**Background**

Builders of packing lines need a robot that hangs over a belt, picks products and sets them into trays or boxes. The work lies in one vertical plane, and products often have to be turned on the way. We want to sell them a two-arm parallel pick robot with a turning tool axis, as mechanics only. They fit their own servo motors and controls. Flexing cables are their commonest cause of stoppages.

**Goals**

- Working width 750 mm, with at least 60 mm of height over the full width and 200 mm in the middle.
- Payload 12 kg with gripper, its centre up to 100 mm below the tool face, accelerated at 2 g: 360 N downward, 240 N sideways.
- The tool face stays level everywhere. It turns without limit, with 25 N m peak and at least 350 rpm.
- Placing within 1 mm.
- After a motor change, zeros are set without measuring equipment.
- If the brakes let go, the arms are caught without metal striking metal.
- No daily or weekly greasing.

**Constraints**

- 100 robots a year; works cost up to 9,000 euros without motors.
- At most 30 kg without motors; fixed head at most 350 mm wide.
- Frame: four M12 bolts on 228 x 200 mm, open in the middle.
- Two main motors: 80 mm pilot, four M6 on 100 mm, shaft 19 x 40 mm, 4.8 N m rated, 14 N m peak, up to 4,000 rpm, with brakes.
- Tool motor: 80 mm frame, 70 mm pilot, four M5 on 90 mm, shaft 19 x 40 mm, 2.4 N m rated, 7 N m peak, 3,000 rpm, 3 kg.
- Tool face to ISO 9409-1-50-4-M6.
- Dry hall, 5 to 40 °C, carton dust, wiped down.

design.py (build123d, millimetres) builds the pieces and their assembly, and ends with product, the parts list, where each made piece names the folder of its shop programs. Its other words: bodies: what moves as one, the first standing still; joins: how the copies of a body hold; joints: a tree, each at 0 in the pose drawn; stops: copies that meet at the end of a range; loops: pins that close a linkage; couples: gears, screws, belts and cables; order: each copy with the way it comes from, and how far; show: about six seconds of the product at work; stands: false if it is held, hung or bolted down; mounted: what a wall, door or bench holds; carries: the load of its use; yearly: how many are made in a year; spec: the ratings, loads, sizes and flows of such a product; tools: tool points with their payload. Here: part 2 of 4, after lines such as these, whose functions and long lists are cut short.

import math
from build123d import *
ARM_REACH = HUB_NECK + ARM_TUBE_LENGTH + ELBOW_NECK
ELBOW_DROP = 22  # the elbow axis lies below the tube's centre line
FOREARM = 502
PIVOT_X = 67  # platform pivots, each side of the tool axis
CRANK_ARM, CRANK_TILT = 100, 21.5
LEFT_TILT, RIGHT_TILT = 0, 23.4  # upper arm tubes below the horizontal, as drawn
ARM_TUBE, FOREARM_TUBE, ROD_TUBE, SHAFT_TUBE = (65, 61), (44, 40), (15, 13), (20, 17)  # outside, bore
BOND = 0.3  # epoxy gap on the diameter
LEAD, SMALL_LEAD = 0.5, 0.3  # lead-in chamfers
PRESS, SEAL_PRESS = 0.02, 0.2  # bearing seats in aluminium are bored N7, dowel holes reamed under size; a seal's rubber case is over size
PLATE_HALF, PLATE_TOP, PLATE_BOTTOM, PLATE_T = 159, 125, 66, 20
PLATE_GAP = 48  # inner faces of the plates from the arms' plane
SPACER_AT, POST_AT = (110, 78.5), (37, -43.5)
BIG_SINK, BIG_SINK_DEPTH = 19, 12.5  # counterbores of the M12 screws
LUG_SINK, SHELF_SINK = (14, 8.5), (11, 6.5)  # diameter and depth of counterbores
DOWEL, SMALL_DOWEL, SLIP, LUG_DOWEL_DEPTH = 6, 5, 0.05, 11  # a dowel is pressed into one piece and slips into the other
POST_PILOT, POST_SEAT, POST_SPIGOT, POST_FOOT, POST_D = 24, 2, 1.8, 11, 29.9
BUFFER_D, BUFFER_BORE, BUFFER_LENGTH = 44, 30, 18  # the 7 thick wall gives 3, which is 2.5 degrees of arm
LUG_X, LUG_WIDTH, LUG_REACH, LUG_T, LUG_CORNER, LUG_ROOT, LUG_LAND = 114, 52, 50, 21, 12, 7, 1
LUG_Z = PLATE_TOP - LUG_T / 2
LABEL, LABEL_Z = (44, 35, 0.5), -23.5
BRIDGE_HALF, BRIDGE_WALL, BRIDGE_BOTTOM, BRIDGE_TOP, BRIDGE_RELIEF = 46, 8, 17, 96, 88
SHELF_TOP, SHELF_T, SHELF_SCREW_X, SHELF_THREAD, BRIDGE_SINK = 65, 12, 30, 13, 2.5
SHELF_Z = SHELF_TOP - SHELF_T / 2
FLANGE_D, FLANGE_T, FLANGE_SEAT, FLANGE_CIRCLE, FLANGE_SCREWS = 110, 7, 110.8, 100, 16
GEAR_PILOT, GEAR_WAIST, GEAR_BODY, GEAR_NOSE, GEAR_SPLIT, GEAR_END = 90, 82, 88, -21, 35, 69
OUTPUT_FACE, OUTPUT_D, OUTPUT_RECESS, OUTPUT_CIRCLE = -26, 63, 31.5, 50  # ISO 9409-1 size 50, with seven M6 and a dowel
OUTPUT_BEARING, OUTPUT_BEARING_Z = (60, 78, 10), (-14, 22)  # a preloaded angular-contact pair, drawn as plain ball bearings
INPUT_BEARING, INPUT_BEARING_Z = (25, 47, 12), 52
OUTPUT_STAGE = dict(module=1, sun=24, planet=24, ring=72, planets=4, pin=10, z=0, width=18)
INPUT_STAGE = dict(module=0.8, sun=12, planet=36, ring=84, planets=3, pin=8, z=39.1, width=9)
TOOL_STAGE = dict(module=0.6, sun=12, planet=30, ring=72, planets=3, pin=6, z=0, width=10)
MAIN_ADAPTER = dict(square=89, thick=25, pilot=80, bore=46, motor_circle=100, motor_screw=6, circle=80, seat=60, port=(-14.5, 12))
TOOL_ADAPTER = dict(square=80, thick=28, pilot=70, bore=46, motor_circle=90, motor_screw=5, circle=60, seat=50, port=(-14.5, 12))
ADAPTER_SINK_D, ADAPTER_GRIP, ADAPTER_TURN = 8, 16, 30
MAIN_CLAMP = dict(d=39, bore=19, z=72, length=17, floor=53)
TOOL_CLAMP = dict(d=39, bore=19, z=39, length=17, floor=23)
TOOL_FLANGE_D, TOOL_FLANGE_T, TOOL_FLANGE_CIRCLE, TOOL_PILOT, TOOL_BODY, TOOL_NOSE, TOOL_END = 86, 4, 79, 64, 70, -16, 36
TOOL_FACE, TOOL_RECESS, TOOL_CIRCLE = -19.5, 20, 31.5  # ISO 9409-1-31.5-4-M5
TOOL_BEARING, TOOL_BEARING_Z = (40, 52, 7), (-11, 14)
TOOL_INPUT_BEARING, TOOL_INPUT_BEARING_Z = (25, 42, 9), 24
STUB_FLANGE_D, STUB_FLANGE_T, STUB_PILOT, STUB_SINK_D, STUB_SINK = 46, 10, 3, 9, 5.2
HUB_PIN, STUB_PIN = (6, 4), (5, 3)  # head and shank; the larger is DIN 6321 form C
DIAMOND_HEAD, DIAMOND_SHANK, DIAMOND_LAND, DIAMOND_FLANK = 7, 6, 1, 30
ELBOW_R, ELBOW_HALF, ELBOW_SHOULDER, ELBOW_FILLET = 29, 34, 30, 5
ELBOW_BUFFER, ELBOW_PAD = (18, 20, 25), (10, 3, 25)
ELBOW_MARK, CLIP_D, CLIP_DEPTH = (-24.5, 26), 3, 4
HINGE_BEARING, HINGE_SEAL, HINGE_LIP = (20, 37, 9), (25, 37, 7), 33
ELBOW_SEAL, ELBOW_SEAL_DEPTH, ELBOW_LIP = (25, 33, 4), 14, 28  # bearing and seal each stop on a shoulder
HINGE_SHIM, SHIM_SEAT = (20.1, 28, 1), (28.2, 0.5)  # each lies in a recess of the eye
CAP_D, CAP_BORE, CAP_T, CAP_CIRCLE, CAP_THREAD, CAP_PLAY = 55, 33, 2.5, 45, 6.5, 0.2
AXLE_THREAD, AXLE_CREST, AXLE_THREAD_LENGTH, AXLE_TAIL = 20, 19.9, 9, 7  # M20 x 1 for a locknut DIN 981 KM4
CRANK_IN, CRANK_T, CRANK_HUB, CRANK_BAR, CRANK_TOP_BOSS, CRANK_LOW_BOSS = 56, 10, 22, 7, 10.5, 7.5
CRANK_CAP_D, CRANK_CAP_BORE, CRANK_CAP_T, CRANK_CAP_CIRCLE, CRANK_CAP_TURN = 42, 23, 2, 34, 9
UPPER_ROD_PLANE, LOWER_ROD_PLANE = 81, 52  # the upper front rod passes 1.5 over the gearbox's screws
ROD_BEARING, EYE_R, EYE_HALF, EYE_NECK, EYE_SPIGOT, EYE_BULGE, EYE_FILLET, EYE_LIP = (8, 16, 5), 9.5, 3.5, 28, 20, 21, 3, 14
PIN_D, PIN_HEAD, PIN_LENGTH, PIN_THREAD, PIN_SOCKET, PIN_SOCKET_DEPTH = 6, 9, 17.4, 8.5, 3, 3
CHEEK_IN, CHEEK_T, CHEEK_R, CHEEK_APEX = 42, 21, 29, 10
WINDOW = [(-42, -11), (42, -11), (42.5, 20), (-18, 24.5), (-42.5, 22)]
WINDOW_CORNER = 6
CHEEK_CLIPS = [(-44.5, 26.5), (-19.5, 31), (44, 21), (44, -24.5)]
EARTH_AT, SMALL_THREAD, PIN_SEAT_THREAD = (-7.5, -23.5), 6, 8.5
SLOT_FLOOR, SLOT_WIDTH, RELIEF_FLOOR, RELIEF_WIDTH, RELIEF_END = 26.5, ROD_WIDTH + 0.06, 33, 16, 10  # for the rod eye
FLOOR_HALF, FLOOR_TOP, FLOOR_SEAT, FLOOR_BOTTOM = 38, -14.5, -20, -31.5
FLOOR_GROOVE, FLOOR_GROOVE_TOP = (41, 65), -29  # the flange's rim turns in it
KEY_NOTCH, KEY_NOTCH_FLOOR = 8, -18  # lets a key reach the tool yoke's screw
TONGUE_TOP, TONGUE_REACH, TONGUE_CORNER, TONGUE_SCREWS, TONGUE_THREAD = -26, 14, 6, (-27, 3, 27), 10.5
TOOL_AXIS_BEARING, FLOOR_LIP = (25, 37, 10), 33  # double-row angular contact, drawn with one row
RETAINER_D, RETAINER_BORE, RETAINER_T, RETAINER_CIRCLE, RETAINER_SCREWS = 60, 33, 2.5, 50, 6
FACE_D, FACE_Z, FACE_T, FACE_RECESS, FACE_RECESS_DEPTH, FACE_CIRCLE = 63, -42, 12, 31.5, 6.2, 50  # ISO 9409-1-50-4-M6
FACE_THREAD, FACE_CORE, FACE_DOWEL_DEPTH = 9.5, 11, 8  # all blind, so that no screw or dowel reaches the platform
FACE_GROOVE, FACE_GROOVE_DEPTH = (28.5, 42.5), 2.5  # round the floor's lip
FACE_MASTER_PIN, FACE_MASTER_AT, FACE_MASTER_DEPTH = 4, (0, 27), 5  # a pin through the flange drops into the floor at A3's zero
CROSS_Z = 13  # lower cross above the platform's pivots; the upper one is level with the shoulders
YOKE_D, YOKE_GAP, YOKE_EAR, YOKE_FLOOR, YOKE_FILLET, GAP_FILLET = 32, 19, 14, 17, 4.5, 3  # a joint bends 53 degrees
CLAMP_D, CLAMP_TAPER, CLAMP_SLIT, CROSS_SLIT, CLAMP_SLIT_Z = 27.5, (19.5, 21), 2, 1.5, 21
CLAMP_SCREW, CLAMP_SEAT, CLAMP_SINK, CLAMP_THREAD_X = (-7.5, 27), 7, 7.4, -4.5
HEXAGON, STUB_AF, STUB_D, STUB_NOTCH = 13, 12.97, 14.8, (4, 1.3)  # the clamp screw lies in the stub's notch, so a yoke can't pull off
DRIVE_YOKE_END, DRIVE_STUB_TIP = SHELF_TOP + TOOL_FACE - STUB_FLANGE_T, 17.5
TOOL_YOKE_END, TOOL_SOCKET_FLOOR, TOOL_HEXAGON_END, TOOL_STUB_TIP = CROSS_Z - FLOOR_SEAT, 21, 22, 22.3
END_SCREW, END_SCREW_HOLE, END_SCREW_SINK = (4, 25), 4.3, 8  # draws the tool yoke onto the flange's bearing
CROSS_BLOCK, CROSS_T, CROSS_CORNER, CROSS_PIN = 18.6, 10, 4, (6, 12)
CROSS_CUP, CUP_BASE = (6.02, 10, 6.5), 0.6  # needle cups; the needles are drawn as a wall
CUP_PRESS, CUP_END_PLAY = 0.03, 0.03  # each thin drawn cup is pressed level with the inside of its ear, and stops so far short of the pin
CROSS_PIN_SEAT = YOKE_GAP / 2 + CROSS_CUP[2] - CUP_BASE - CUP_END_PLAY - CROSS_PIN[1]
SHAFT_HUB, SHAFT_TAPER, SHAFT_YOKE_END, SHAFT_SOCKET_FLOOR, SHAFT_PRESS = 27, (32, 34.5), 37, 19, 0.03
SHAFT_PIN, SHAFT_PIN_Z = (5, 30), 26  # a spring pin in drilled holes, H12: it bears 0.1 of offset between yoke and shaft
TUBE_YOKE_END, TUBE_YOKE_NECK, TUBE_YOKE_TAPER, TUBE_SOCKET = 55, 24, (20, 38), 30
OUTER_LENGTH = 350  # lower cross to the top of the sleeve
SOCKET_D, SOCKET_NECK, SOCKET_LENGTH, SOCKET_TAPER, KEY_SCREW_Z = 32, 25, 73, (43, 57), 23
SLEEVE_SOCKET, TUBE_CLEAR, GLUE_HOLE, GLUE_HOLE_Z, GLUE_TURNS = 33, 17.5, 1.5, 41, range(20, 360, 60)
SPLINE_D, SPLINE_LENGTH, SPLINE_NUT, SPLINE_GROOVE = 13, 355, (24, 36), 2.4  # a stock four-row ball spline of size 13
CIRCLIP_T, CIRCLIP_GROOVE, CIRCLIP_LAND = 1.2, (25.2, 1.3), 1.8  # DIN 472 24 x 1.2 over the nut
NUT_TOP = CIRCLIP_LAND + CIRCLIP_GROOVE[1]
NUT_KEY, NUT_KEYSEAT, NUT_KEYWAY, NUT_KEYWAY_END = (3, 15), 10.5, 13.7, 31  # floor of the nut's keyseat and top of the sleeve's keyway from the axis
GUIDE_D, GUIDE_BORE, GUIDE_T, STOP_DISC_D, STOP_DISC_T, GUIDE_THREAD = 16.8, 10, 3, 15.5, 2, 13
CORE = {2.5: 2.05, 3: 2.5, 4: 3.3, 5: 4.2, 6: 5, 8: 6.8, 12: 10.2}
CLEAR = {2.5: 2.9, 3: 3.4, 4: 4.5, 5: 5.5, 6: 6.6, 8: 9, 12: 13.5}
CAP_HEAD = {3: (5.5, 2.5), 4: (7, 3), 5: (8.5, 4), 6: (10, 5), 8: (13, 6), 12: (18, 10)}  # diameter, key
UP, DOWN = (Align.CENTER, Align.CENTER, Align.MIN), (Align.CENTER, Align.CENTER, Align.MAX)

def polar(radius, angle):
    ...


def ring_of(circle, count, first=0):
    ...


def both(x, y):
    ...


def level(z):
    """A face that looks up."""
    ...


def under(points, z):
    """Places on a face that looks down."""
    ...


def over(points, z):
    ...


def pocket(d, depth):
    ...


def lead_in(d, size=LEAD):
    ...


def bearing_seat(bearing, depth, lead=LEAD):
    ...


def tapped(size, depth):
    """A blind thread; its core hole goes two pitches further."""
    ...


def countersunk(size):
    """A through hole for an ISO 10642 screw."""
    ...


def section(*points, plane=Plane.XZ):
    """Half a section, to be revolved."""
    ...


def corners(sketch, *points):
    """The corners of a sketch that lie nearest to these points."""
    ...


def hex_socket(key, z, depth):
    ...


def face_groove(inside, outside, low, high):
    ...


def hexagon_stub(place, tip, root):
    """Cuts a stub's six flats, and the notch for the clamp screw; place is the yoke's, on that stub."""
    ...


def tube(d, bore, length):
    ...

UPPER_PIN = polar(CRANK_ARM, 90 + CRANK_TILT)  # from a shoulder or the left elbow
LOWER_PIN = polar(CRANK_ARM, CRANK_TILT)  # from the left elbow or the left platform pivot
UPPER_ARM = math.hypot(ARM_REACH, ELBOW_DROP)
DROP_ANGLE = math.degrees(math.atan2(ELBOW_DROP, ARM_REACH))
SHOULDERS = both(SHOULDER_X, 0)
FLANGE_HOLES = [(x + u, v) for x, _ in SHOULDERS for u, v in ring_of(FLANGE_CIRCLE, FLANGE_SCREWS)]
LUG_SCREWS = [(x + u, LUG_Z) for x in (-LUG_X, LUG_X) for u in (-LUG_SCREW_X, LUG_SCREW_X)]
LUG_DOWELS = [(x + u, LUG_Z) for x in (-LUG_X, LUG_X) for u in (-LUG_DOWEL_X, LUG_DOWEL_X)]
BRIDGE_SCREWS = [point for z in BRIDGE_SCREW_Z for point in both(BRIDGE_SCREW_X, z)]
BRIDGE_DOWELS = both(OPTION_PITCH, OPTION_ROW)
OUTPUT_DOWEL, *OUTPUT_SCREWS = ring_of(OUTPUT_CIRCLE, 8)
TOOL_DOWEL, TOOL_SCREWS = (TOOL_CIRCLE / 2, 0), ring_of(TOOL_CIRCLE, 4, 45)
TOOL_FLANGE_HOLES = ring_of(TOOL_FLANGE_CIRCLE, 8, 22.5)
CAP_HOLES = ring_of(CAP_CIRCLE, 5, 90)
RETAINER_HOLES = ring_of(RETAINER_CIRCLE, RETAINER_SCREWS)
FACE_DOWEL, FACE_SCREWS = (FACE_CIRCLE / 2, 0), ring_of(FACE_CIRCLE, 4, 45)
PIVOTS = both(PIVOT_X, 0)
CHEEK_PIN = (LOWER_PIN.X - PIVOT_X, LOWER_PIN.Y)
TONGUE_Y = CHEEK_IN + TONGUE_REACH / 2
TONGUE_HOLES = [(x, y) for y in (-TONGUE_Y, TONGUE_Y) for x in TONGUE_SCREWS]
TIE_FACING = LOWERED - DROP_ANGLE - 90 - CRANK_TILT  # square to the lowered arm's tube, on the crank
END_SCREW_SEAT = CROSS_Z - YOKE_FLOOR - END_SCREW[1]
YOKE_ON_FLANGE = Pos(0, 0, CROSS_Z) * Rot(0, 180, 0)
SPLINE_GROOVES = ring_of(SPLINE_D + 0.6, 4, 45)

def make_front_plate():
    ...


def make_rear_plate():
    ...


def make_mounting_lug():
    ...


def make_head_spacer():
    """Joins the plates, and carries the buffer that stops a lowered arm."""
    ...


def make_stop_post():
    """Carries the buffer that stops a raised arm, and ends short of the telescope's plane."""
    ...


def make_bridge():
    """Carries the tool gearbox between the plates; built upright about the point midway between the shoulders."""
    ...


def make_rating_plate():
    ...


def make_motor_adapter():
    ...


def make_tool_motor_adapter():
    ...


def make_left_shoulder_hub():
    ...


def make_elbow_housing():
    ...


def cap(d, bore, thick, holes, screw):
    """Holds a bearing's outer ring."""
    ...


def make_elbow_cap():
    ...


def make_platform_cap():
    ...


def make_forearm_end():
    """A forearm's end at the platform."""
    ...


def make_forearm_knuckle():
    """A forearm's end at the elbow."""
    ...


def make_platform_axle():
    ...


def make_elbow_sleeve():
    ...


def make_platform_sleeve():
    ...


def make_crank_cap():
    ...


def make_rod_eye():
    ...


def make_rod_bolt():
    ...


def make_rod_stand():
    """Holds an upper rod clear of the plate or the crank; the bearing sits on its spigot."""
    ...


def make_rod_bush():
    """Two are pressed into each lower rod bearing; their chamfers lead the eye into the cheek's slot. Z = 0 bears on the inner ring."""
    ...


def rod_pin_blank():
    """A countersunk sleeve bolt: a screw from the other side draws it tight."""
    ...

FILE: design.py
def make_rod_pin():
    with BuildPart() as pin:
        add(rod_pin_blank())
        hex_socket(PIN_SOCKET, 0, PIN_SOCKET_DEPTH)
    return pin.part


# ================================================================ platform
def cheek_outline():
    """Straight edges round both pivots and the rod pin."""
    def normal(pivot, way):
        reach = Vector(*CHEEK_PIN) - Vector(*pivot)
        return polar(1, math.degrees(math.atan2(reach.Y, reach.X) + way * math.acos((CHEEK_R - CHEEK_APEX) / reach.length)))

    left, right, apex = Vector(*PIVOTS[0]), Vector(*PIVOTS[1]), Vector(*CHEEK_PIN)
    a, b = normal(PIVOTS[0], 1), normal(PIVOTS[1], -1)
    with BuildSketch() as outline:
        with BuildLine():
            Line((-PIVOT_X, -CHEEK_R), (PIVOT_X, -CHEEK_R))
            ThreePointArc((PIVOT_X, -CHEEK_R), (PIVOT_X + CHEEK_R, 0), right + b * CHEEK_R)
            Line(right + b * CHEEK_R, apex + b * CHEEK_APEX)
            ThreePointArc(apex + b * CHEEK_APEX, apex + Vector(0, CHEEK_APEX), apex + a * CHEEK_APEX)
            Line(apex + a * CHEEK_APEX, left + a * CHEEK_R)
            ThreePointArc(left + a * CHEEK_R, (-PIVOT_X - CHEEK_R, 0), (-PIVOT_X, -CHEEK_R))
        make_face()
    return outline.sketch


def cheek_window():
    with BuildSketch() as window:
        Polygon(*WINDOW, align=None)
        with Locations(*PIVOTS):
            Circle(CHEEK_R + 1, mode=Mode.SUBTRACT)
        offset(amount=-WINDOW_CORNER, kind=Kind.INTERSECTION)
        offset(amount=WINDOW_CORNER)
    return window.sketch


def tongue_outline(play=0.0):
    """Both tongues of the floor, seen from above."""
    with BuildSketch() as outline:
        RectangleRounded(2 * (FLOOR_HALF + play), 2 * (CHEEK_IN + TONGUE_REACH + 4 * play), TONGUE_CORNER)
    return outline.sketch


def relief_outline():
    """Room in a cheek's upper edge for the rod's tube, seen from above."""
    with BuildSketch() as outline:
        with Locations((RELIEF_END, 0)):
            RectangleRounded(2 * PIVOT_X, RELIEF_WIDTH, 3.5, align=(Align.MAX, Align.CENTER))
    return outline.sketch


def make_front_cheek():
    """Z = 0 is the inner face."""
    rod_plane = LOWER_ROD_PLANE - CHEEK_IN
    with BuildPart() as cheek:
        extrude(cheek_outline(), CHEEK_T)
        chamfer(cheek.edges().group_by(Axis.Z)[-1] + cheek.edges().group_by(Axis.Z)[0], LEAD)
        extrude(cheek_window(), CHEEK_T, mode=Mode.SUBTRACT)
        with Locations(*over(PIVOTS, CHEEK_T)):
            CounterBoreHole(HINGE_LIP / 2, (CAP_D + CAP_PLAY) / 2, CAP_T)
        with Locations(*under(PIVOTS, 0)):
            bearing_seat(HINGE_SEAL, HINGE_SEAL[2])
        with Locations(*over(PIVOTS, CHEEK_T - CAP_T)):
            bearing_seat(HINGE_BEARING, HINGE_BEARING[2])
            with Locations(*CAP_HOLES):
                tapped(3, CAP_THREAD)
        with Locations((*CHEEK_PIN, CHEEK_T), *under([CHEEK_PIN], 0)):
            Hole(PIN_D / 2)
            lead_in(PIN_D, (PIN_HEAD - PIN_D) / 2)
        with Locations(*over(CHEEK_CLIPS, CHEEK_T)):
            pocket(CLIP_D, CLIP_DEPTH)
        with Locations((*EARTH_AT, CHEEK_T)):
            tapped(3, SMALL_THREAD)
        with Locations((0, SLOT_FLOOR, rod_plane)):
            Box(250, 30, SLOT_WIDTH, align=(Align.CENTER, Align.MIN, Align.CENTER), mode=Mode.SUBTRACT)
        extrude(Pos(0, RELIEF_FLOOR, rod_plane) * Rot(-90, 0, 0) * relief_outline(), 20, mode=Mode.SUBTRACT)
        extrude(Pos(0, TONGUE_TOP, -CHEEK_IN) * Rot(90, 0, 0) * tongue_outline(SLIP), 10, mode=Mode.SUBTRACT)
        with Locations(*[Location((x, TONGUE_TOP, TONGUE_Y - CHEEK_IN), (90, 0, 0)) for x in TONGUE_SCREWS]):
            tapped(4, TONGUE_THREAD)
    return cheek.part


def make_rear_cheek():
    with BuildPart() as cheek:
        add(make_front_cheek())
        mirror(about=Plane.XY, mode=Mode.REPLACE)
    return cheek.part


def key_notch_outline():
    with BuildSketch() as outline:
        with Locations((0, CLAMP_SCREW[0])):
            Rectangle(FLOOR_HALF + KEY_NOTCH, KEY_NOTCH, align=(Align.MAX, Align.CENTER))
    return outline.sketch


def make_platform_floor():
    """Built upright about the point midway between the pivots."""
    with BuildPart() as floor:
        extrude(level(FLOOR_BOTTOM) * tongue_outline(), TONGUE_TOP - FLOOR_BOTTOM)
        with Locations((0, 0, FLOOR_TOP)):
            Box(2 * FLOOR_HALF, 2 * CHEEK_IN, FLOOR_TOP - FLOOR_BOTTOM, align=DOWN)
            CounterBoreHole(FLOOR_LIP / 2, (RETAINER_D + CAP_PLAY) / 2, FLOOR_TOP - FLOOR_SEAT)
        extrude(level(FLOOR_TOP) * key_notch_outline(), KEY_NOTCH_FLOOR - FLOOR_TOP, mode=Mode.SUBTRACT)
        face_groove(*FLOOR_GROOVE, FLOOR_BOTTOM, FLOOR_GROOVE_TOP)
        with Locations((0, 0, FLOOR_SEAT)):
            bearing_seat(TOOL_AXIS_BEARING, TOOL_AXIS_BEARING[2])
            with Locations(*RETAINER_HOLES):
                tapped(3, CAP_THREAD)
        with Locations(*under(TONGUE_HOLES, FLOOR_BOTTOM)):
            countersunk(4)
        with Locations(*under([FACE_MASTER_AT], FLOOR_GROOVE_TOP)):
            pocket(FACE_MASTER_PIN, FACE_MASTER_DEPTH)
    return floor.part


def make_retainer():
    return cap(RETAINER_D, RETAINER_BORE, RETAINER_T, RETAINER_HOLES, 3)


def tool_flange_blank():
    """The bearing's inner ring stands on the flange's back."""
    seat, stub, back, seat_top, top = TOOL_AXIS_BEARING[0] / 2, STUB_D / 2, FACE_Z + FACE_T, FLOOR_SEAT - 0.3, CROSS_Z - TOOL_STUB_TIP
    with BuildPart() as flange:
        revolve(section((0, FACE_Z), (FACE_D / 2 - LEAD, FACE_Z), (FACE_D / 2, FACE_Z + LEAD), (FACE_D / 2, back), (seat, back), (seat, seat_top - LEAD),
                        (seat - LEAD, seat_top), (stub, seat_top), (stub, top - LEAD), (HEXAGON / 2 - SMALL_LEAD, top), (0, top)), Axis.Z)
        with Locations(*under([(0, 0)], FACE_Z)):
            pocket(FACE_RECESS, FACE_RECESS_DEPTH)
            lead_in(FACE_RECESS)
            CounterBoreHole(END_SCREW_HOLE / 2, END_SCREW_SINK / 2, END_SCREW_SEAT - FACE_Z)
    return flange.part


def make_tool_flange():
    """A tool's screws go in 6 to 9 deep, its spigot 6 at most."""
    back = FACE_Z + FACE_T
    with BuildPart() as flange:
        add(tool_flange_blank())
        face_groove(*FACE_GROOVE, back - FACE_GROOVE_DEPTH, back)
        hexagon_stub(YOKE_ON_FLANGE, TOOL_STUB_TIP, TOOL_YOKE_END + 0.3)
        with Locations(*under(FACE_SCREWS, FACE_Z)):
            pocket(6, FACE_THREAD)
            pocket(CORE[6], FACE_CORE)
        with Locations(*under([FACE_DOWEL], FACE_Z)):
            pocket(DOWEL, FACE_DOWEL_DEPTH)
        with Locations(*under([FACE_MASTER_AT], FACE_Z)):
            pocket(FACE_MASTER_PIN, FACE_T)
    return flange.part


# ================================================================ telescope
def drive_stub_blank():
    """Bolts to the tool gearbox; Z = 0 is the upper cross."""
    face, stub, pilot = SHELF_TOP + TOOL_FACE, STUB_D / 2, TOOL_RECESS / 2 - 0.01
    with BuildPart() as blank:
        revolve(section((0, DRIVE_STUB_TIP), (HEXAGON / 2 - SMALL_LEAD, DRIVE_STUB_TIP), (stub, DRIVE_STUB_TIP + LEAD), (stub, DRIVE_YOKE_END),
                        (STUB_FLANGE_D / 2, DRIVE_YOKE_END), (STUB_FLANGE_D / 2, face), (pilot, face),
                        (pilot, face + STUB_PILOT - LEAD), (pilot - LEAD, face + STUB_PILOT), (0, face + STUB_PILOT)), Axis.Z)
    return blank.part


def make_drive_stub():
    with BuildPart() as stub:
        add(drive_stub_blank())
        hexagon_stub(Pos(), DRIVE_STUB_TIP, DRIVE_YOKE_END)
        with Locations(*under(TOOL_SCREWS, DRIVE_YOKE_END)):
            CounterBoreHole(CLEAR[5] / 2, STUB_SINK_D / 2, STUB_SINK)
        with Locations(TOOL_DOWEL):
            Hole((STUB_PIN[1] - PRESS) / 2)
    return stub.part


def ear_outline():
    """A yoke seen along its pins."""
    with BuildSketch() as outline:
        Circle(YOKE_EAR / 2)
        Rectangle(YOKE_EAR, YOKE_FLOOR, align=(Align.CENTER, Align.MIN))
        with Locations((0, YOKE_FLOOR)):
            Rectangle(YOKE_D + 4, TUBE_YOKE_END, align=(Align.CENTER, Align.MIN))
        fillet(corners(outline, *both(YOKE_EAR / 2, YOKE_FLOOR)), YOKE_FILLET)
    return outline.sketch


def gap_outline():
    """The room between a yoke's ears."""
    with BuildSketch() as outline:
        with Locations((0, YOKE_FLOOR)):
            RectangleRounded(YOKE_GAP, 40, GAP_FILLET, align=(Align.CENTER, Align.MAX))
    return outline.sketch


def fork():
    """Cuts two ears from a yoke's blank, with their bores along X."""
    extrude(Plane.YZ * ear_outline(), YOKE_D, both=True, mode=Mode.INTERSECT)
    extrude(Plane.XZ * gap_outline(), YOKE_D, both=True, mode=Mode.SUBTRACT)
    with Locations(Rot(0, 90, 0)):
        Hole(CROSS_CUP[1] / 2)


def yoke_blank(hub, taper, end, bore, floor):
    """Turned: the barrel that the ears are cut from, and a hub with its socket."""
    tip = -YOKE_EAR / 2 - LEAD
    with BuildPart() as blank:
        revolve(section((0, tip), (YOKE_D / 2, tip), (YOKE_D / 2, taper[0]), (hub / 2, taper[1]), (hub / 2, end), (0, end)), Axis.Z)
        with Locations((0, 0, end)):
            pocket(bore, end - floor)
            lead_in(bore)
    return blank.part


def clamp():
    """Slits a hub to its axis, and gives it the screw that draws it shut on the hexagon."""
    with Locations((0, 0, CLAMP_SLIT_Z)):
        Box(CLAMP_SLIT, YOKE_D, YOKE_D, align=(Align.CENTER, Align.MAX, Align.MIN), mode=Mode.SUBTRACT)
        Box(YOKE_D, YOKE_D, CROSS_SLIT, align=(Align.CENTER, Align.MAX, Align.MIN), mode=Mode.SUBTRACT)
    with Locations(Location((CLAMP_SEAT, *CLAMP_SCREW), (0, 90, 0))):
        Hole(4 / 2)
        pocket(CLEAR[4], CLAMP_SEAT - CLAMP_THREAD_X)
        Cylinder(CLAMP_SINK / 2, CLAMP_D / 2, align=UP, mode=Mode.SUBTRACT)


def drive_yoke_blank():
    return yoke_blank(CLAMP_D, CLAMP_TAPER, DRIVE_YOKE_END, HEXAGON, YOKE_FLOOR - GAP_FILLET)


def make_drive_yoke():
    """Its hexagon runs right through; at 25 N m the flats bear 50 MPa."""
    with BuildPart() as yoke:
        add(drive_yoke_blank())
        fork()
        hex_socket(HEXAGON, DRIVE_YOKE_END, DRIVE_YOKE_END)
        clamp()
    return yoke.part


def tool_yoke_blank():
    return yoke_blank(CLAMP_D, CLAMP_TAPER, TOOL_YOKE_END, HEXAGON, TOOL_SOCKET_FLOOR)


def make_tool_yoke():
    """At 25 N m its hexagon bears 85 MPa. The joint's bending couple goes through the end face, which the end screw draws onto the bearing."""
    with BuildPart() as yoke:
        add(tool_yoke_blank())
        fork()
        hex_socket(HEXAGON, TOOL_YOKE_END, TOOL_YOKE_END - TOOL_HEXAGON_END)
        Hole(END_SCREW[0] / 2)
        clamp()
    return yoke.part


def shaft_yoke_blank():
    with BuildPart() as blank:
        add(yoke_blank(SHAFT_HUB, SHAFT_TAPER, SHAFT_YOKE_END, SPLINE_D - SHAFT_PRESS, SHAFT_SOCKET_FLOOR))
        chamfer(blank.faces().sort_by(Axis.Z)[-1].outer_wire().edges(), LEAD)
    return blank.part


def make_shaft_yoke():
    """Pressed on the spline shaft, in a jig that clocks the ears' bores to the ball grooves. The fit carries 60 N m; a spring pin secures it."""
    with BuildPart() as yoke:
        add(shaft_yoke_blank())
        fork()
        with Locations(Location((0, 0, SHAFT_PIN_Z), (0, 90, 0))):
            Hole(SHAFT_PIN[0] / 2)
    return yoke.part


def tube_yoke_blank():
    with BuildPart() as blank:
        add(yoke_blank(TUBE_YOKE_NECK, TUBE_YOKE_TAPER, TUBE_YOKE_END, SHAFT_TUBE[0] + BOND, TUBE_YOKE_END - TUBE_SOCKET))
        with Locations((0, 0, TUBE_YOKE_END)):
            pocket(TUBE_CLEAR, TUBE_YOKE_END - YOKE_FLOOR + GAP_FILLET)
    return blank.part


def make_tube_yoke():
    """Steel like the other three, for the pressed cups. Open between its ears, where the shaft's tip comes when the telescope is shut."""
    with BuildPart() as yoke:
        add(tube_yoke_blank())
        fork()
    return yoke.part


def cross_outline():
    with BuildSketch() as outline:
        Rectangle(CROSS_BLOCK, CROSS_BLOCK)
        chamfer(outline.vertices(), CROSS_CORNER)
    return outline.sketch


def make_cross_block():
    """Each pin is pressed to the floor of its own hole."""
    bore = CROSS_PIN[0] - PRESS / 2
    with BuildPart() as block:
        extrude(cross_outline(), CROSS_T / 2, both=True)
        with Locations(*[Rot(0, 0, turn) * Pos(CROSS_BLOCK / 2, 0) * Rot(0, 90, 0) for turn in range(0, 360, 90)]):
            pocket(bore, CROSS_BLOCK / 2 - CROSS_PIN_SEAT)
            lead_in(bore, SMALL_LEAD)
    return block.part


def spline_sleeve_blank():
    """Z = 0 is its upper end. The nut lies between a shoulder and a circlip."""
    with BuildPart() as blank:
        revolve(section((0, 0), (0, -SOCKET_LENGTH), (SOCKET_NECK / 2, -SOCKET_LENGTH), (SOCKET_NECK / 2, -SOCKET_TAPER[1]), (SOCKET_D / 2, -SOCKET_TAPER[0]),
                        (SOCKET_D / 2, -LEAD), (SOCKET_D / 2 - LEAD, 0)), Axis.Z)
        CounterBoreHole(TUBE_CLEAR / 2, SPLINE_NUT[0] / 2, NUT_TOP + SPLINE_NUT[1])
        lead_in(SPLINE_NUT[0], SMALL_LEAD)
        with Locations(*under([(0, 0)], -SOCKET_LENGTH)):
            pocket(SHAFT_TUBE[0] + BOND, SLEEVE_SOCKET)
            lead_in(SHAFT_TUBE[0] + BOND)
    return blank.part


def make_spline_sleeve():
    with BuildPart() as part:
        add(spline_sleeve_blank())
        with Locations((0, 0, -CIRCLIP_LAND)):
            pocket(*CIRCLIP_GROOVE)
        Box(NUT_KEYWAY, NUT_KEY[0], NUT_KEYWAY_END, align=(Align.MIN, Align.CENTER, Align.MAX), mode=Mode.SUBTRACT)
        with Locations(Location((SOCKET_D / 2, 0, -KEY_SCREW_Z), (0, 90, 0))):
            pocket(4, SOCKET_D / 2)
        with Locations(*[Rot(0, 0, turn) * Pos(SOCKET_D / 2, 0, -GLUE_HOLE_Z) * Rot(0, 90, 0) for turn in GLUE_TURNS]):
            pocket(GLUE_HOLE, SOCKET_D / 2)  # the bond is injected here
    return part.part


def make_stop_disc():
    """Carries the guide ring, and keeps the shaft in its nut while the telescope is off the robot. Z = 0 lies on the shaft."""
    spigot, rim, end = GUIDE_BORE / 2 + PRESS, STOP_DISC_D / 2, GUIDE_T + STOP_DISC_T
    with BuildPart() as disc:
        revolve(section((0, 0), (spigot - SMALL_LEAD, 0), (spigot, SMALL_LEAD), (spigot, GUIDE_T), (rim, GUIDE_T), (rim, end - LEAD), (rim - LEAD, end), (0, end)), Axis.Z)
        with Locations((0, 0, end)):
            countersunk(5)
    return disc.part


def make_guide_ring():
    """Steadies the shaft's tip in the tube. It lies shut in between the shaft's end face and the stop disc's rim."""
    with BuildPart() as ring:
        Cylinder(GUIDE_D / 2, GUIDE_T, align=UP)
        chamfer(ring.edges().filter_by(GeomType.CIRCLE), SMALL_LEAD)
        Hole(GUIDE_BORE / 2)
    return ring.part


# ================================================================ bought: screws, bearings, seals, tubes, ball spline
def shank(size, length):
    return [(0, -length), (0.4 * size, -length), (size / 2, 0.1 * size - length)]


def cap_screw(size, length):
    head, key = CAP_HEAD[size]
    with BuildPart() as screw:
        revolve(section(*shank(size, length), (size / 2, 0), (head / 2, 0), (head / 2, 0.9 * size), (head / 2 - 0.1 * size, size), (0, size)), Axis.Z)
        hex_socket(key, size, 0.55 * size)
    return screw.part


def flat_screw(size, length):
    with BuildPart() as screw:
        revolve(section(*shank(size, length), (size / 2, -0.62 * size), (1.12 * size, 0), (0, 0)), Axis.Z)
        hex_socket({2.5: 1.5, 3: 2, 4: 2.5, 5: 3}[size], 0, 0.45 * size)
    return screw.part


def set_screw(size, length):
    with BuildPart() as screw:
        revolve(section(*shank(size, length), (size / 2, 0), (0, 0)), Axis.Z)
        hex_socket(size / 2, 0, 0.5 * size)
    return screw.part


def button_screw(size, length):
    with BuildPart() as screw:
        revolve(section(*shank(size, length), (size / 2, 0), (0.95 * size, 0), (0.95 * size, 0.1 * size), (0.75 * size, 0.35 * size), (0.45 * size, 0.55 * size), (0, 0.55 * size)), Axis.Z)
        hex_socket(2, 0.55 * size, 0.4 * size)
    return screw.part


def flanged_screw():
    """ISO 7380-2 M4 x 8: its flange bears on the whole face of a rod bush."""
    with BuildPart() as screw:
        revolve(section(*shank(4, 8), (2, 0), (4.7, 0), (4.7, 0.8), (3.5, 0.8), (2.9, 1.7), (1.9, 2.2), (0, 2.2)), Axis.Z)
        hex_socket(2.5, 2.2, 1.6)
    return screw.part


def hexagon_screw(size, length, across, height):
    with BuildPart() as screw:
        with BuildSketch():
            RegularPolygon(across / 2, 6, major_radius=False)
        extrude(amount=height)
        revolve(section(*shank(size, length), (size / 2, 0), (0, 0)), Axis.Z)
    return screw.part


def dowel(d, length):
    """Ground m6, so it is tight in a reamed hole."""
    with BuildPart() as pin:
        Cylinder((d + 0.01) / 2, length, align=UP)
        chamfer(pin.edges().filter_by(GeomType.CIRCLE), d / 10)
    return pin.part


def diamond_pin(d, seat):
    """A g6 head on Z = 0, relieved to two lands on Y, over an n6 shank."""
    head, stem, land, slope = (d - 0.01) / 2, (seat + 0.01) / 2, DIAMOND_LAND / 2, math.tan(math.radians(DIAMOND_FLANK))
    waist = land + math.sqrt(head ** 2 - land ** 2) * slope
    with BuildPart() as pin:
        revolve(section((0, -DIAMOND_SHANK), (stem - LEAD, -DIAMOND_SHANK), (stem, LEAD - DIAMOND_SHANK), (stem, 0), (head, 0), (head, DIAMOND_HEAD - 2),
                        (head - LEAD, DIAMOND_HEAD), (0, DIAMOND_HEAD)), Axis.Z)
        with BuildSketch():
            Circle(d)
            Polygon((waist, 0), (0, waist / slope), (-waist, 0), (0, -waist / slope), align=None, mode=Mode.SUBTRACT)
        extrude(amount=DIAMOND_HEAD, mode=Mode.SUBTRACT)
    return pin.part


def spring_pin(d, length):
    """ISO 8748, as it lies in its hole, still pressing outward; free it is 0.35 larger. The coils are drawn as one wall."""
    with BuildPart() as pin:
        Cylinder(d / 2 + PRESS, length, align=UP)
        chamfer(pin.edges().filter_by(GeomType.CIRCLE), d / 10)
        Hole(d / 4)
    return pin.part


def block(length, height, width):
    """Stands on Y = 0 and runs toward -X."""
    with BuildPart() as part:
        Box(length, height, width, align=(Align.MAX, Align.MIN, Align.CENTER))
    return part.part


def parallel_key(width, length):
    """DIN 6885 A, h9 wide, lying on Z = 0 along X."""
    with BuildPart() as key:
        with BuildSketch():
            SlotOverall(length, width - 0.02)
        extrude(amount=width)
    return key.part


def locknut():
    """DIN 981 KM4; its narrow face is on Z = 0."""
    with BuildPart() as nut:
        revolve(section((AXLE_THREAD / 2, 0), (12.5, 0), (16, 2), (16, 6), (AXLE_THREAD / 2, 6)), Axis.Z)
        with PolarLocations(16, 4):
            Box(4, 4, 12, mode=Mode.SUBTRACT)
    return nut.part


def circlip():
    """DIN 472, as it lies in its groove, open toward -X."""
    rim = CIRCLIP_GROOVE[0] / 2
    with BuildPart() as clip:
        with BuildSketch():
            Circle(rim)
            with Locations((-0.6, 0)):
                Circle(rim - 2.1, mode=Mode.SUBTRACT)
            Polygon((0, 0), polar(2 * rim, 160), polar(2 * rim, 200), align=None, mode=Mode.SUBTRACT)
            with Locations(polar(rim - 2.3, 154), polar(rim - 2.3, 206)):
                Circle(1.8)
                Circle(1, mode=Mode.SUBTRACT)
        extrude(amount=CIRCLIP_T)
    return clip.part


def needle_cup():
    """Open toward Z = 0."""
    bore, d, length = CROSS_CUP
    with BuildPart() as cup:
        Cylinder((d + CUP_PRESS) / 2, length, align=UP)
        chamfer(cup.edges().filter_by(GeomType.CIRCLE), SMALL_LEAD)
        with Locations(*under([(0, 0)], 0)):
            pocket(bore, length - CUP_BASE)
    return cup.part


def ball_track(bore, d, width, play):
    """The room that a bearing's balls run in."""
    with Locations((0, 0, width / 2)):
        Torus((bore + d) / 4, 0.14 * (d - bore) + play, mode=Mode.SUBTRACT if play else Mode.ADD)


def inner_ring(bore, d, width):
    with BuildPart() as ring:
        add(tube(bore + 0.32 * (d - bore), bore, width))
        ball_track(bore, d, width, 0.03)
    return ring.part


def outer_ring(bore, d, width):
    """With the two seals, and the balls as one ring."""
    inside, rim = bore / 2 + 0.16 * (d - bore) + 0.03, d / 2 - 0.16 * (d - bore)
    with BuildPart() as ring:
        revolve(section((inside, 0.3), (rim, 0.3), (rim, 0), (d / 2, 0), (d / 2, width), (rim, width), (rim, width - 0.3), (inside, width - 0.3)), Axis.Z)
        ball_track(bore, d, width, 0)
    return ring.part


def lip_seal(shaft, d, width):
    """A radial shaft seal, its closed face on Z = 0. The lip is drawn free, inside the shaft's diameter."""
    lip = shaft / 2 - 0.8
    with BuildPart() as seal:
        revolve(section((shaft / 2 + 0.6, 0), (d / 2, 0), (d / 2, width), (d / 2 - 1.5, width), (d / 2 - 1.5, 1.5), (shaft / 2 + 2, 1.5),
                        (shaft / 2 + 1.6, width - 1), (shaft / 2, width - 1), (lip, width - 1.6)), Axis.Z)
    return seal.part


def spline_shaft():
    """Z = 0 is its upper end; four ball grooves run along it. Its maker cuts and chamfers the pin hole, and taps the tip, to order."""
    with BuildPart() as shaft:
        Cylinder(SPLINE_D / 2, SPLINE_LENGTH, align=DOWN)
        chamfer(shaft.edges().filter_by(GeomType.CIRCLE), LEAD)
        with Locations(*SPLINE_GROOVES):
            pocket(SPLINE_GROOVE, SPLINE_LENGTH)
        with Locations(Location((0, 0, SHAFT_SOCKET_FLOOR - SHAFT_PIN_Z), (90, 0, 0))):
            Hole(SHAFT_PIN[0] / 2)
        with Locations(*under([(0, 0)], -SPLINE_LENGTH)):
            tapped(5, GUIDE_THREAD)
    return shaft.part

def spline_nut():
    with BuildPart() as nut:
        Cylinder(SPLINE_NUT[0] / 2, SPLINE_NUT[1], align=DOWN)
        Hole(SPLINE_D / 2 + 0.03)
        with Locations(*SPLINE_GROOVES):
            Cylinder(SPLINE_GROOVE / 2 - 0.03, SPLINE_NUT[1], align=DOWN)  # the rows of balls
        with BuildSketch(Plane.YZ.offset(NUT_KEYSEAT)):
            with Locations((0, -SPLINE_NUT[1] / 2)):
                SlotOverall(NUT_KEY[1] + 0.2, NUT_KEY[0], rotation=90)
        extrude(amount=NUT_KEY[0], mode=Mode.SUBTRACT)
    return nut.part


# ================================================================ bought: planetary gearboxes
def ratio(stage):
    return 1 + stage["ring"] / stage["sun"]


def orbit(stage):
    return stage["module"] * (stage["sun"] + stage["planet"]) / 2


def teeth(module, count, tip=0.9, root=1.2, play=0.06, turn=0):
    """A wheel with 20 degree involute teeth, one of them on X; tip, root and play in modules."""
    pitch = module * count / 2
    base = pitch * math.cos(math.radians(20))

    def half(r):
        roll = math.acos(min(base / r, 1))
        return math.degrees((math.pi / 2 - play) / count + 0.0149 - math.tan(roll) + roll)

    low, high = pitch - root * module, pitch + tip * module
    with BuildSketch() as wheel:
        Polygon(*[polar(r, turn + 360 * k / count + way * half(r)) for k in range(count)
                  for way, radii in ((-1, (low, pitch, high)), (1, (high, pitch, low))) for r in radii], align=None)
    return wheel.sketch


def ring_teeth(stage):
    spaces = teeth(stage["module"], stage["ring"], 1.2, 0.7, -0.1, 180 / stage["ring"])
    extrude(level(stage["z"] - 1) * spaces, stage["width"] + 2, mode=Mode.SUBTRACT)


def sun_teeth(stage):
    extrude(level(stage["z"]) * teeth(stage["module"], stage["sun"]), stage["width"])


def planet(stage):
    with BuildPart() as wheel:
        extrude(teeth(stage["module"], stage["planet"]), stage["width"])
        Hole(stage["pin"] / 2 + 0.02)
    return wheel.part


def planet_windows(stage):
    """Windows in a carrier, each with its pin."""
    with Locations(*over(ring_of(2 * orbit(stage), stage["planets"]), stage["z"] - 0.1)):
        Cylinder(stage["module"] * (stage["planet"] / 2 + 1.5), stage["width"] + 0.2, align=UP, mode=Mode.SUBTRACT)
        Cylinder(stage["pin"] / 2, stage["width"] + 0.2, align=UP)


def gearbox_housing():
    seat = OUTPUT_BEARING[1] / 2
    with BuildPart() as housing:
        revolve(section((seat, GEAR_NOSE), (GEAR_BODY / 2, GEAR_NOSE), (GEAR_BODY / 2, -13), (GEAR_PILOT / 2 - 0.01, -12), (GEAR_PILOT / 2 - 0.01, 0), (FLANGE_D / 2, 0),
                        (FLANGE_D / 2, FLANGE_T), (GEAR_WAIST / 2, FLANGE_T), (GEAR_WAIST / 2, GEAR_SPLIT), (seat, GEAR_SPLIT), (seat, OUTPUT_BEARING_Z[1]),
                        (37.4, OUTPUT_BEARING_Z[1]), (37.4, 18.5), (30, 18.5), (30, -0.5), (37.4, -0.5), (37.4, -4), (seat, -4)), Axis.Z)
        ring_teeth(OUTPUT_STAGE)
        with Locations(*ring_of(FLANGE_CIRCLE, FLANGE_SCREWS)):
            Hole(CLEAR[4] / 2)
    return housing.part


def gearbox_input_housing():
    seat, spigot = INPUT_BEARING[1] / 2, MAIN_ADAPTER["seat"] / 2 - 0.01
    with BuildPart() as housing:
        revolve(section((35, GEAR_SPLIT), (GEAR_BODY / 2, GEAR_SPLIT), (GEAR_BODY / 2, GEAR_END), (spigot, GEAR_END), (spigot, GEAR_END + 2), (seat, GEAR_END + 2),
                        (seat, INPUT_BEARING_Z), (seat - 2, INPUT_BEARING_Z), (seat - 2, 50.5), (35, 50.5), (35, 48.6), (30, 48.6), (30, 38.6), (35, 38.6)), Axis.Z)
        ring_teeth(INPUT_STAGE)
        with Locations(*over(ring_of(MAIN_ADAPTER["circle"], 4, ADAPTER_TURN), GEAR_END)):
            tapped(4, 11)
    return housing.part


def output_face(z, recess, screws, size, pin):
    with Locations(*under([(0, 0)], z)):
        pocket(recess, 5)
    with Locations(*under(screws, z)):
        tapped(size, 10)
    with Locations(*under([pin], z)):
        pocket(size, 8)


def gearbox_output():
    """The output flange is the second stage's carrier."""
    journal, collar = OUTPUT_BEARING[0] / 2, OUTPUT_BEARING_Z[1] + OUTPUT_BEARING[2]
    with BuildPart() as output:
        revolve(section((0, OUTPUT_FACE), (OUTPUT_D / 2, OUTPUT_FACE), (OUTPUT_D / 2, OUTPUT_BEARING_Z[0]), (journal, OUTPUT_BEARING_Z[0]), (journal, collar),
                        (journal + 2, collar), (journal + 2, collar + 2), (10.03, collar + 2), (10.03, 18.1), (14, 18.1), (14, -0.1), (0, -0.1)), Axis.Z)
        planet_windows(OUTPUT_STAGE)
        output_face(OUTPUT_FACE, OUTPUT_RECESS, OUTPUT_SCREWS, 6, OUTPUT_DOWEL)
    return output.part


def gearbox_carrier():
    """The first stage's carrier, on the second stage's sun."""
    with BuildPart() as carrier:
        sun_teeth(OUTPUT_STAGE)
        revolve(section((0, 18), (10, 18), (10, GEAR_SPLIT), (26, GEAR_SPLIT), (26, 50), (6.5, 50), (6.5, 39), (0, 39)), Axis.Z)
        planet_windows(INPUT_STAGE)
    return carrier.part


def input_hub(stage, journal, shoulder, port, d, bore, z, length, floor):
    """The slit hub that clamps the motor's shaft, on the first sun."""
    top, stem, base = z + length, stage["module"] * (stage["sun"] / 2 - 1.3), floor - 2.2
    with BuildPart() as hub:
        sun_teeth(stage)
        revolve(section((0, stage["z"] + stage["width"]), (stem, stage["z"] + stage["width"]), (stem, base), (journal / 2 + 1.5, base), (journal / 2 + 1.5, shoulder),
                        (journal / 2, shoulder), (journal / 2, z), (d / 2, z), (d / 2, top), (bore / 2 + 2, top), (bore / 2 + 2, top - 1), (bore / 2 + 1.5, top - 1),
                        (bore / 2 + 1.5, top), (bore / 2, top), (bore / 2, floor), (0, floor)), Axis.Z)
        with Locations((0, 0, z)):
            Box(d, 1.2, length, align=(Align.MAX, Align.CENTER, Align.MIN), mode=Mode.SUBTRACT)
        with Locations(Location((port[0], -4, port[1]), (90, 0, 0))):
            Hole(4 / 2)
            pocket(CLEAR[4], 4)
            Cylinder(7.2 / 2, d / 2, align=UP, mode=Mode.SUBTRACT)
    return hub.part


def tool_gearbox_housing():
    seat, spigot, small = TOOL_BEARING[1] / 2, TOOL_ADAPTER["seat"] / 2 - 0.01, TOOL_INPUT_BEARING[1] / 2
    with BuildPart() as housing:
        revolve(section((seat, TOOL_NOSE), (TOOL_PILOT / 2 - 1, TOOL_NOSE), (TOOL_PILOT / 2 - 0.01, TOOL_NOSE + 4), (TOOL_PILOT / 2 - 0.01, 0), (TOOL_FLANGE_D / 2, 0),
                        (TOOL_FLANGE_D / 2, TOOL_FLANGE_T), (TOOL_BODY / 2, TOOL_FLANGE_T), (TOOL_BODY / 2, TOOL_END), (spigot, TOOL_END), (spigot, TOOL_END + 2),
                        (small, TOOL_END + 2), (small, TOOL_INPUT_BEARING_Z), (small - 2, TOOL_INPUT_BEARING_Z), (small - 2, 23), (seat, 23), (seat, TOOL_BEARING_Z[1]),
                        (24.5, TOOL_BEARING_Z[1]), (24.5, 10.5), (20, 10.5), (20, -0.5), (24.5, -0.5), (24.5, -4), (seat, -4)), Axis.Z)
        ring_teeth(TOOL_STAGE)
        with Locations(*TOOL_FLANGE_HOLES):
            Hole(CLEAR[4] / 2)
        with Locations(*over(ring_of(TOOL_ADAPTER["circle"], 4, ADAPTER_TURN), TOOL_END)):
            tapped(4, 11.5)
    return housing.part


def tool_gearbox_output():
    journal, collar = TOOL_BEARING[0] / 2, TOOL_BEARING_Z[1] + TOOL_BEARING[2]
    with BuildPart() as output:
        revolve(section((0, TOOL_FACE), (journal, TOOL_FACE), (journal, -12), (journal + 1, -12), (journal + 1, TOOL_BEARING_Z[0]), (journal, TOOL_BEARING_Z[0]), (journal, collar),
                        (journal + 1.5, collar), (journal + 1.5, collar + 1.5), (15, collar + 1.5), (15, collar - 1), (5, collar - 1), (5, -0.1), (0, -0.1)), Axis.Z)
        planet_windows(TOOL_STAGE)
        output_face(TOOL_FACE, TOOL_RECESS, TOOL_SCREWS, 5, TOOL_DOWEL)
    return output.part


# ================================================================ where everything stands
def heading(a, b):
    return math.degrees(math.atan2(b.Y - a.Y, b.X - a.X))


def along(z):
    return Pos(0, 0, z)


def at(frame, points, z):
    """Places on a face that looks along the frame's Z."""
    return [frame * Pos(x, y, z) for x, y in points]


def below(frame, points, z):
    return [frame * place for place in under(points, z)]


left_shoulder, right_shoulder = (Vector(*point) for point in SHOULDERS)
left_elbow = left_shoulder + polar(UPPER_ARM, 180 + LEFT_TILT + DROP_ANGLE)
right_elbow = right_shoulder + polar(UPPER_ARM, -RIGHT_TILT - DROP_ANGLE)
span = right_elbow - Vector(2 * PIVOT_X, 0) - left_elbow
left_pivot = left_elbow + polar(FOREARM, heading(Vector(), span) - math.degrees(math.acos(span.length / 2 / FOREARM)))
right_pivot = left_pivot + Vector(2 * PIVOT_X, 0)
middle = left_pivot + Vector(PIVOT_X, 0)
lower_cross = middle + Vector(0, CROSS_Z)
LEAN = heading(lower_cross, Vector()) - 90

HEAD = Pos(0, 0, -middle.Y - FACE_Z)  # as drawn, the tool face is at z = 0
FRONT = HEAD * Rot(90, 0, 0)
BACK, OVER, ALONG_X = Rot(0, 180, 0), Rot(180, 0, 0), Rot(0, 90, 0)
FACES = [FRONT, FRONT * BACK]


def planar(point, angle=0):
    return FRONT * Pos(point) * Rot(0, 0, angle)


ARM_ANGLES = [180 + LEFT_TILT, -RIGHT_TILT]
ARMS = [planar(left_shoulder, ARM_ANGLES[0]), planar(right_shoulder, ARM_ANGLES[1])]
ELBOWS = [ARMS[0] * OVER * Pos(ARM_REACH, -ELBOW_DROP), ARMS[1] * Pos(ARM_REACH, -ELBOW_DROP)]
FOREARMS = [planar(left_elbow, heading(left_elbow, left_pivot)), planar(right_elbow, heading(right_elbow, right_pivot)) * OVER]
KNUCKLES, FOREARM_ENDS = [link * BACK for link in FOREARMS], [link * Pos(FOREARM, 0) for link in FOREARMS]
CRANK = planar(left_elbow, CRANK_TILT)
TIE = CRANK * Pos(0, CRANK_ARM) * Rot(0, 0, TIE_FACING)
PLATFORM = planar(middle)
FLOOR = HEAD * Pos(middle.X, 0, middle.Y)
UPPER_RODS = [planar(left_shoulder + UPPER_PIN, heading(left_shoulder, left_elbow)) * along(z) * OVER for z in (UPPER_ROD_PLANE, -UPPER_ROD_PLANE)]
LOWER_RODS = [planar(left_elbow + LOWER_PIN, heading(left_elbow, left_pivot)) * along(z) for z in (LOWER_ROD_PLANE, -LOWER_ROD_PLANE)]
ROD_EYES = [end for rods, length in ((UPPER_RODS, UPPER_ARM), (LOWER_RODS, FOREARM)) for rod in rods for end in (rod * BACK, rod * Pos(length, 0))]
ELBOW_SIDES = [elbow * side for elbow in ELBOWS for side in (Pos(), BACK)]
CHEEK_SIDES = [PLATFORM * Pos(*pivot) * side for pivot in PIVOTS for side in (Pos(), BACK)]
HINGE_SEATS = [side * along(ELBOW_HALF) for side in ELBOW_SIDES] + [side * along(CHEEK_IN + CHEEK_T - CAP_T) for side in CHEEK_SIDES]
AXLES = [planar(point) for point in (left_elbow, right_elbow, left_pivot, right_pivot)]  # their heads are in front
CRANK_SEATS = [CRANK * side * along(CRANK_IN + CRANK_T) for side in (Pos(), Rot(0, 0, 2 * CRANK_CAP_TURN) * OVER)]
UPPER_PINS = [planar(point + UPPER_PIN) * side for side in (Pos(), BACK) for point in (left_shoulder, left_elbow)]
LOWER_PINS = [planar(point + LOWER_PIN) * side for side in (Pos(), BACK) for point in (left_elbow, left_pivot)]
CHEEK_PINS = [planar(left_pivot + LOWER_PIN) * along(z) for z in (CHEEK_IN, -CHEEK_IN - CHEEK_T)]  # both go in from the front
ROD_BUSHES = [eye * side * along(ROD_BEARING[2] / 2) for eye in ROD_EYES[4:] for side in (Pos(), OVER)]
LUGS = [HEAD * Rot(0, 0, turn) * Pos(x, -PLATE_GAP - PLATE_T, LUG_Z) for turn in (0, 180) for x in (-LUG_X, LUG_X)]

GEARBOXES = at(FRONT, SHOULDERS, PLATE_GAP + PLATE_T - FLANGE_T)
OUTPUTS = [box * Rot(0, 0, angle) for box, angle in zip(GEARBOXES, ARM_ANGLES)]
CARRIER_ANGLES = [angle * ratio(OUTPUT_STAGE) for angle in ARM_ANGLES]
INPUTS = [box * Rot(0, 0, math.remainder(angle * ratio(INPUT_STAGE), 360 / INPUT_STAGE["sun"])) for box, angle in zip(GEARBOXES, CARRIER_ANGLES)]
TOOL_GEARBOX = HEAD * along(SHELF_TOP) * Rot(0, 0, 90)
TOOL_OUTPUT = HEAD * along(SHELF_TOP)
MAIN_PORT = (MAIN_ADAPTER["port"][0], GEAR_END + MAIN_ADAPTER["port"][1])
TOOL_PORT = (TOOL_ADAPTER["port"][0], TOOL_END + TOOL_ADAPTER["port"][1])


def planets(box, stage, carrier):
    """Each planet's place, turned so that it meshes with the ring."""
    angles = [carrier + 360 * k / stage["planets"] for k in range(stage["planets"])]
    return [box * Pos(polar(orbit(stage), a)) * along(stage["z"]) * Rot(0, 0, 180 / stage["planet"] + a * (1 - stage["ring"] / stage["planet"])) for a in angles]


OUTPUT_PLANETS = [place for box, angle in zip(GEARBOXES, ARM_ANGLES) for place in planets(box, OUTPUT_STAGE, angle)]
INPUT_PLANETS = [place for box, angle in zip(GEARBOXES, CARRIER_ANGLES) for place in planets(box, INPUT_STAGE, angle)]
TOOL_PLANETS = planets(TOOL_OUTPUT, TOOL_STAGE, 0)
TOOL_INPUT = TOOL_OUTPUT * Rot(0, 0, 90)

# Both inner yokes have their pins along Y, so that the two joints' speed errors cancel.
LOWER_JOINT = FLOOR * along(CROSS_Z)
SHAFT = HEAD * Rot(0, -LEAN, 0)
OUTER = LOWER_JOINT * Rot(0, -LEAN, 0)
DRIVE_YOKE, SHAFT_YOKE, TOOL_YOKE, TUBE_YOKE = YOKES = [HEAD, SHAFT * Rot(0, 0, 90) * BACK, LOWER_JOINT * BACK, OUTER * Rot(0, 0, 90)]
EARS = [yoke * Rot(0, turn, 0) for yoke in YOKES for turn in (90, -90)]
SPLINE = SHAFT * along(-SHAFT_SOCKET_FLOOR)
SLEEVE = OUTER * along(OUTER_LENGTH)
NUT = SLEEVE * along(-NUT_TOP)
TIP = SPLINE * along(-SPLINE_LENGTH) * OVER
SHAFT_TUBE_LENGTH = OUTER_LENGTH - SOCKET_LENGTH - TUBE_YOKE_END + TUBE_SOCKET + SLEEVE_SOCKET

if __name__ == "__main__":
    front_plate, rear_plate, lug, head_spacer, stop_post = make_front_plate(), make_rear_plate(), make_mounting_lug(), make_head_spacer(), make_stop_post()
    motor_adapter, elbow, forearm_end, rod_eye = make_motor_adapter(), make_elbow_housing(), make_forearm_end(), make_rod_eye()
    elbow_cap, platform_cap, crank_cap, elbow_sleeve, platform_sleeve = make_elbow_cap(), make_platform_cap(), make_crank_cap(), make_elbow_sleeve(), make_platform_sleeve()
    platform_axle, rod_bolt, rod_stand, rod_pin, rod_bush, cross_block = make_platform_axle(), make_rod_bolt(), make_rod_stand(), make_rod_pin(), make_rod_bush(), make_cross_block()
    housing, input_housing, output, carrier = gearbox_housing(), gearbox_input_housing(), gearbox_output(), gearbox_carrier()
    main_hub = input_hub(INPUT_STAGE, INPUT_BEARING[0], INPUT_BEARING_Z, MAIN_PORT, **MAIN_CLAMP)
    tool_hub = input_hub(TOOL_STAGE, TOOL_INPUT_BEARING[0], TOOL_INPUT_BEARING_Z, TOOL_PORT, **TOOL_CLAMP)
    output_planet, input_planet, tool_planet = planet(OUTPUT_STAGE), planet(INPUT_STAGE), planet(TOOL_STAGE)
    m3x8, m4x12, m4x16, m4x25, m6x20 = flat_screw(3, 8), cap_screw(4, 12), cap_screw(4, 16), cap_screw(4, 25), cap_screw(6, 20)
    m8x25, m12x30, m5x12, m6x25, m25x8, m4x14 = cap_screw(8, 25), cap_screw(12, 30), cap_screw(5, 12), cap_screw(6, 25), flat_screw(2.5, 8), flat_screw(4, 14)
    hinge_outer, hinge_inner, axle_nut = outer_ring(*HINGE_BEARING), inner_ring(*HINGE_BEARING), locknut()
    elbow_seal, platform_seal = (lip_seal(shaft, d + SEAL_PRESS, width) for shaft, d, width in (ELBOW_SEAL, HINGE_SEAL))
    rod_outer, rod_inner, buffer = outer_ring(*ROD_BEARING), inner_ring(*ROD_BEARING), tube(BUFFER_D, BUFFER_BORE, BUFFER_LENGTH)
    knuckle, elbow_buffer, elbow_pad, hinge_shim = make_forearm_knuckle(), block(*ELBOW_BUFFER), block(*ELBOW_PAD), tube(HINGE_SHIM[1], HINGE_SHIM[0], HINGE_SHIM[2])
    cross_cup, cross_pin, lug_dowel = needle_cup(), dowel(*CROSS_PIN), dowel(6, 20)
    posts = both(*SPACER_AT) + both(*POST_AT)
    outside = PLATE_GAP + PLATE_T

    assembly = Compound(children=[
        FRONT * along(PLATE_GAP) * front_plate,  # Front plate-1
        FRONT * BACK * along(PLATE_GAP) * rear_plate,  # Rear plate-1
        *[place * lug for place in LUGS],  # Mounting lug
        *[place * m8x25 for face in FACES for place in below(face, LUG_SCREWS, PLATE_GAP + LUG_SINK[1])],  # Lug screw
        *[place * lug_dowel for face in FACES for place in at(face, LUG_DOWELS, outside - 10)],  # Lug dowel
        *[place * head_spacer for place in below(FRONT, posts[:2], PLATE_GAP)],  # Head spacer
        *[place * stop_post for place in below(FRONT, posts[2:], PLATE_GAP)],  # Stop post
        *[place * buffer for place in below(FRONT, posts, PLATE_GAP - POST_FOOT)],  # Buffer
        *[place * m12x30 for place in at(FRONT, posts, outside - BIG_SINK_DEPTH) + at(FACES[1], posts[:2], outside - BIG_SINK_DEPTH)],  # Head screw
        FRONT * Pos(0, LABEL_Z, outside) * make_rating_plate(),  # Rating plate-1
        HEAD * make_bridge(),  # Bridge-1
        *[place * dowel(5, 16) for place in at(FRONT, BRIDGE_DOWELS, PLATE_GAP - 6)],  # Bridge dowel
        *[place * m6x20 for place in below(FRONT, BRIDGE_SCREWS, PLATE_GAP - BRIDGE_WALL + BRIDGE_SINK)],  # Bridge screw
        *[place * m6x25 for place in at(FACES[1], both(SHELF_SCREW_X, SHELF_Z), outside - SHELF_SINK[1])],  # Shelf screw

        *[box * housing for box in GEARBOXES],  # Gearbox housing
        *[box * input_housing for box in GEARBOXES],  # Gearbox input housing
        *[place * output for place in OUTPUTS],  # Gearbox output
        *[place * output_planet for place in OUTPUT_PLANETS],  # Output planet
        *[box * Rot(0, 0, angle) * carrier for box, angle in zip(GEARBOXES, CARRIER_ANGLES)],  # Gearbox carrier
        *[place * input_planet for place in INPUT_PLANETS],  # Input planet
        *[place * main_hub for place in INPUTS],  # Clamping hub
        *[place * Pos(MAIN_PORT[0], -4, MAIN_PORT[1]) * Rot(90, 0, 0) * m4x12 for place in INPUTS],  # Clamping hub screw
        *[box * along(z) * outer_ring(*OUTPUT_BEARING) for box in GEARBOXES for z in OUTPUT_BEARING_Z],  # Output bearing outer
        *[box * along(z) * inner_ring(*OUTPUT_BEARING) for box in GEARBOXES for z in OUTPUT_BEARING_Z],  # Output bearing inner
        *[box * along(INPUT_BEARING_Z) * outer_ring(*INPUT_BEARING) for box in GEARBOXES],  # Input bearing outer
        *[box * along(INPUT_BEARING_Z) * inner_ring(*INPUT_BEARING) for box in GEARBOXES],  # Input bearing inner
        *[box * along(GEAR_NOSE) * lip_seal(OUTPUT_D, OUTPUT_BEARING[1], 6) for box in GEARBOXES],  # Output seal
        *[box * along(GEAR_END + 2) * OVER * lip_seal(*INPUT_BEARING[:2], 6) for box in GEARBOXES],  # Input seal
        *[place * m4x16 for place in at(FRONT, FLANGE_HOLES, outside)],  # Flange screw
        *[box * along(GEAR_END) * motor_adapter for box in GEARBOXES],  # Motor adapter
        *[place * m4x25 for box in GEARBOXES for place in at(box, ring_of(MAIN_ADAPTER["circle"], 4, ADAPTER_TURN), GEAR_END + ADAPTER_GRIP)],  # Adapter screw

        TOOL_GEARBOX * tool_gearbox_housing(),  # Tool gearbox housing-1
        TOOL_OUTPUT * tool_gearbox_output(),  # Tool gearbox output-1
        *[place * tool_planet for place in TOOL_PLANETS],  # Tool planet
        TOOL_INPUT * tool_hub,  # Tool clamping hub-1
        TOOL_INPUT * Pos(TOOL_PORT[0], -4, TOOL_PORT[1]) * Rot(90, 0, 0) * m4x12,  # Tool hub screw-1
        *[TOOL_GEARBOX * along(z) * outer_ring(*TOOL_BEARING) for z in TOOL_BEARING_Z],  # Tool output bearing outer
        *[TOOL_GEARBOX * along(z) * inner_ring(*TOOL_BEARING) for z in TOOL_BEARING_Z],  # Tool output bearing inner
        TOOL_GEARBOX * along(TOOL_INPUT_BEARING_Z) * outer_ring(*TOOL_INPUT_BEARING),  # Tool input bearing outer-1
        TOOL_GEARBOX * along(TOOL_INPUT_BEARING_Z) * inner_ring(*TOOL_INPUT_BEARING),  # Tool input bearing inner-1
        TOOL_GEARBOX * along(TOOL_NOSE) * lip_seal(*TOOL_BEARING[:2], 3.8),  # Tool output seal-1
        TOOL_GEARBOX * along(TOOL_END + 2) * OVER * lip_seal(*TOOL_INPUT_BEARING[:2], 4.5),  # Tool input seal-1
        *[place * m4x12 for place in at(TOOL_OUTPUT, TOOL_FLANGE_HOLES, TOOL_FLANGE_T)],  # Tool gearbox screw
        TOOL_GEARBOX * along(TOOL_END) * make_tool_motor_adapter(),  # Tool motor adapter-1
        *[place * m4x25 for place in at(TOOL_GEARBOX, ring_of(TOOL_ADAPTER["circle"], 4, ADAPTER_TURN), TOOL_END + ADAPTER_GRIP)],  # Adapter screw

        ARMS[0] * make_left_shoulder_hub(),  # Left shoulder hub-1
